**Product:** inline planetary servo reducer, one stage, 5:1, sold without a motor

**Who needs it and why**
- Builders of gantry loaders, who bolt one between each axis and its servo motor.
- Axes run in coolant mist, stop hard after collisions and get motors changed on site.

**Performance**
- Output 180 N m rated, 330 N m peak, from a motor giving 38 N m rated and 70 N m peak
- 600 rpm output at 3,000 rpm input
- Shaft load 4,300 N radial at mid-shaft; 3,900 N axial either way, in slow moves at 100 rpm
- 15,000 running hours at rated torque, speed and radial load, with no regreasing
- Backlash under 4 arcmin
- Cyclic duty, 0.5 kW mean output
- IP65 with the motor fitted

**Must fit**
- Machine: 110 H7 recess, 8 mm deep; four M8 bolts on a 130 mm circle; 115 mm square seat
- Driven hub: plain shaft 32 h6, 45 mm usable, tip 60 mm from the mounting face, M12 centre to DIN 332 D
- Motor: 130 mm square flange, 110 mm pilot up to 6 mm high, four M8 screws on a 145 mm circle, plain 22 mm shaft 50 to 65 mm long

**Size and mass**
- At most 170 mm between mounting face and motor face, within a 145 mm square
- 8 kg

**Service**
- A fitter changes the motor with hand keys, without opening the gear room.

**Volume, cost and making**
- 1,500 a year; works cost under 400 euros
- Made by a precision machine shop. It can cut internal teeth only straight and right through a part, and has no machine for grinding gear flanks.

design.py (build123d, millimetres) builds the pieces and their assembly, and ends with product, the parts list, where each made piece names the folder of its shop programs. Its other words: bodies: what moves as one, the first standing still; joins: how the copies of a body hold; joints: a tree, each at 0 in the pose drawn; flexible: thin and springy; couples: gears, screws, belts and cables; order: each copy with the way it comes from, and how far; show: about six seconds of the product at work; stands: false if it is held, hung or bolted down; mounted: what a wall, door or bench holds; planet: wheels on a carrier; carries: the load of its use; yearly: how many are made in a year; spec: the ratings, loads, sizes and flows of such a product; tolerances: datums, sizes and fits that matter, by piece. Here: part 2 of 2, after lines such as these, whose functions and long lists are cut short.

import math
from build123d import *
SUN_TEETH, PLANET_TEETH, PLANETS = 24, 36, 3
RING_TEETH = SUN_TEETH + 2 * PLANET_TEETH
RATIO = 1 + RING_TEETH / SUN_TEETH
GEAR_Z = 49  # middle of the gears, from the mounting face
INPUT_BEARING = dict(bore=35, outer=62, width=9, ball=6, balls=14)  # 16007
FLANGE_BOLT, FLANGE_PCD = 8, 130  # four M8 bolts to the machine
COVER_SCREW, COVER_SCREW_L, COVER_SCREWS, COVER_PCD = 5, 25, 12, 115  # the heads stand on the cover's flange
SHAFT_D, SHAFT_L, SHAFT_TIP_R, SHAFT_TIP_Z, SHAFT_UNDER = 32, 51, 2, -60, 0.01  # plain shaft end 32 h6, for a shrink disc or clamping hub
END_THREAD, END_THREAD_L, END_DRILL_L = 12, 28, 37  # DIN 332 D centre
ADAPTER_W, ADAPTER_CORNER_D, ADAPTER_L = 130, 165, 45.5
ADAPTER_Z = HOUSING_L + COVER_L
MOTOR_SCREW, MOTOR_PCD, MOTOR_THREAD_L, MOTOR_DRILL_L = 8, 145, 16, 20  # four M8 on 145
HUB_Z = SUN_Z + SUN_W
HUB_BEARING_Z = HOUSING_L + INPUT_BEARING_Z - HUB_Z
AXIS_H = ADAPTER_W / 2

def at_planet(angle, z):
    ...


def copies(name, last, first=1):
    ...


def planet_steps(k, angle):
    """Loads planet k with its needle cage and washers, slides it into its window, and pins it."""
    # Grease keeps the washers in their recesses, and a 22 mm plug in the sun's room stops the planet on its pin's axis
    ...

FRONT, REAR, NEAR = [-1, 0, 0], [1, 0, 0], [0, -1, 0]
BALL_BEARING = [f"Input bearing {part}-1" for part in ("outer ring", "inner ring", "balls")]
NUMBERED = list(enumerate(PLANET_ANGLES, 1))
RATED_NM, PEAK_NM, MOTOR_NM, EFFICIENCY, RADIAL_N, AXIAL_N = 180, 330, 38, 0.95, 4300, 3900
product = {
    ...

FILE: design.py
    "joins": [
        *[[f"Planet pin-{k}", "Carrier shaft-1", "press"] for k, _ in NUMBERED],
        ["Front bearing inner ring-1", "Carrier shaft-1", "press"],
        ["Rear bearing inner ring-1", "Carrier shaft-1", "press"],
        ["Rear bearing outer ring-1", "Rear cover-1", "press"],
        ["Input bearing inner ring-1", "Input hub-1", "press"],
        ["Sun gear-1", "Input hub-1", "press"],
        ["Clamp collar-1", "Input hub-1", "clamp"],  # only nipped until the motor's shaft is in the hub
        ["Collar circlip-1", "Input hub-1", "snap"],
        ["Hub circlip-1", "Input hub-1", "snap"],
        ["Bore circlip-1", "Rear cover-1", "snap"],
        ["Output seal-1", "Front cover-1", "press"],
        ["Input seal-1", "Rear cover-1", "press"],
        ["Dowel-1", "Housing-1", "press"],
        ["Dowel-2", "Rear cover-1", "press"],
    ],
    "joints": [
        {"name": "input", "type": "hinge", "on": "housing", "moves": "input", "at": [HUB_Z + HUB_BEARING_Z + INPUT_BEARING["width"] / 2, 0, AXIS_H], "axis": REAR},
        {"name": "output", "type": "hinge", "on": "housing", "moves": "output", "at": [GEAR_Z, 0, AXIS_H], "axis": REAR},
        *[{"name": f"planet {k}", "type": "hinge", "on": "output", "moves": f"planet {k}", "at": list(at_planet(a, GEAR_Z).position), "axis": REAR} for k, a in NUMBERED],
    ],
    "couples": [
        {"follows": "output", "drive": "input", "ratio": 1 / RATIO, "between": ["Planet gear-1", "Sun gear-1"], "planet": True},
        *[{"follows": f"planet {k}", "drive": "output", "ratio": -RING_TEETH / PLANET_TEETH, "between": [f"Planet gear-{k}", "Housing-1"], "planet": True} for k, _ in NUMBERED],
    ],
    "order": [
        {"put": ["Housing-1"]},
        {"put": ["Dowel-1"], "from": REAR, "travel": 15},
        {"group": "front", "steps": [
            {"put": ["Front cover-1"]},
            {"put": ["Front O-ring-1"], "from": REAR, "travel": 15},
            {"put": ["Bearing shim-1"], "from": REAR, "travel": 30},  # ground to suit, once the lengths of housing, covers and carrier with its bearings are gauged
            {"put": ["Front bearing outer ring-1"], "from": REAR, "travel": 30}]},
        {"put": ["@front"], "from": FRONT, "travel": 35},
        {"group": "carrier", "steps": [
            {"put": ["Carrier shaft-1"]},
            *[step for k, a in NUMBERED for step in planet_steps(k, a)],
            {"put": ["Rear bearing inner ring-1"], "from": REAR, "travel": 25},
            {"put": ["Front bearing inner ring-1"], "from": FRONT, "travel": 95}]},
        {"put": ["@carrier"], "from": REAR, "travel": 145},
        {"group": "cover", "steps": [
            {"put": ["Rear cover-1"]},
            {"put": ["Dowel-2"], "from": REAR, "travel": 20},
            {"group": "hub", "steps": [
                {"put": ["Input hub-1"]},
                {"put": ["Sun gear-1"], "from": FRONT, "travel": 30},
                {"put": BALL_BEARING, "from": REAR, "travel": 50},
                {"put": ["Hub circlip-1"], "from": REAR, "travel": 40}]},
            {"put": ["@hub"], "from": FRONT, "travel": 80},
            {"put": ["Bore circlip-1"], "from": FRONT, "travel": 65},
            {"put": ["Rear bearing outer ring-1"], "from": FRONT, "travel": 60},
            {"put": ["Input seal-1"], "from": REAR, "travel": 40},  # over a sleeve that covers the slots
            {"put": ["Cover O-ring-1"], "from": FRONT, "travel": 35}]},
        {"put": ["@cover"], "from": REAR, "travel": 60},
        {"put": copies("Cover screw", COVER_SCREWS), "from": REAR, "travel": 60},
        {"put": ["Output seal-1"], "from": FRONT, "travel": 70},  # over a sleeve that covers the shaft's shoulder
        {"put": ["Clamp collar-1"], "from": REAR, "travel": 25},
        {"put": ["Collar circlip-1"], "from": REAR, "travel": 10},
        {"put": ["Clamp screw-1"], "from": NEAR, "travel": 50},
        {"put": ["Motor adapter-1"], "from": REAR, "travel": 40},
        {"put": copies("Adapter screw", 4), "from": REAR, "travel": 60},
        {"put": ["Access plug-1"], "from": NEAR, "travel": 20},
    ],
    "show": [
        {"move": {"input": 360 * RATIO}, "seconds": 4, "steady": True},
        {"move": {"input": 180 * RATIO}, "seconds": 2},
    ],
    "carries": [{"on": ["Carrier shaft-1"], "newtons": RADIAL_N}],
    "stands": False,
    "mounted": ["Housing-1"],
    "spec": {
        "size": [ADAPTER_Z + ADAPTER_L - SHAFT_TIP_Z, ADAPTER_W, ADAPTER_W],
        "grams": 8000,
        "ip": 65,  # the gear room; the motor's room needs sealant on both faces of the adapter
        "mates": [["Housing-1", f"PCD {FLANGE_PCD}"], ["Motor adapter-1", f"PCD {MOTOR_PCD}"], ["Motor adapter-1", f"M{MOTOR_SCREW}"], ["Carrier shaft-1", f"M{END_THREAD}"]],
        "loads": [
            {"on": "Carrier shaft-1", "newtons": RADIAL_N, "way": [0, 0, -1], "at": [SHAFT_TIP_Z + SHAFT_L / 2, 0, AXIS_H]},
            *[{"on": "Carrier shaft-1", "newtons": AXIAL_N, "way": way, "at": [SHAFT_TIP_Z, 0, AXIS_H]} for way in (REAR, FRONT)],
            {"joint": "output", "newton_metres": PEAK_NM},
            {"joint": "input", "newton_metres": PEAK_NM / RATIO / EFFICIENCY}],
        "work": [{"drive": "input", "by": "motor", "out": "output", "travel": 360 / RATIO, "newtons": RATED_NM * 1000, "rated": MOTOR_NM * 1000}],
    },
}
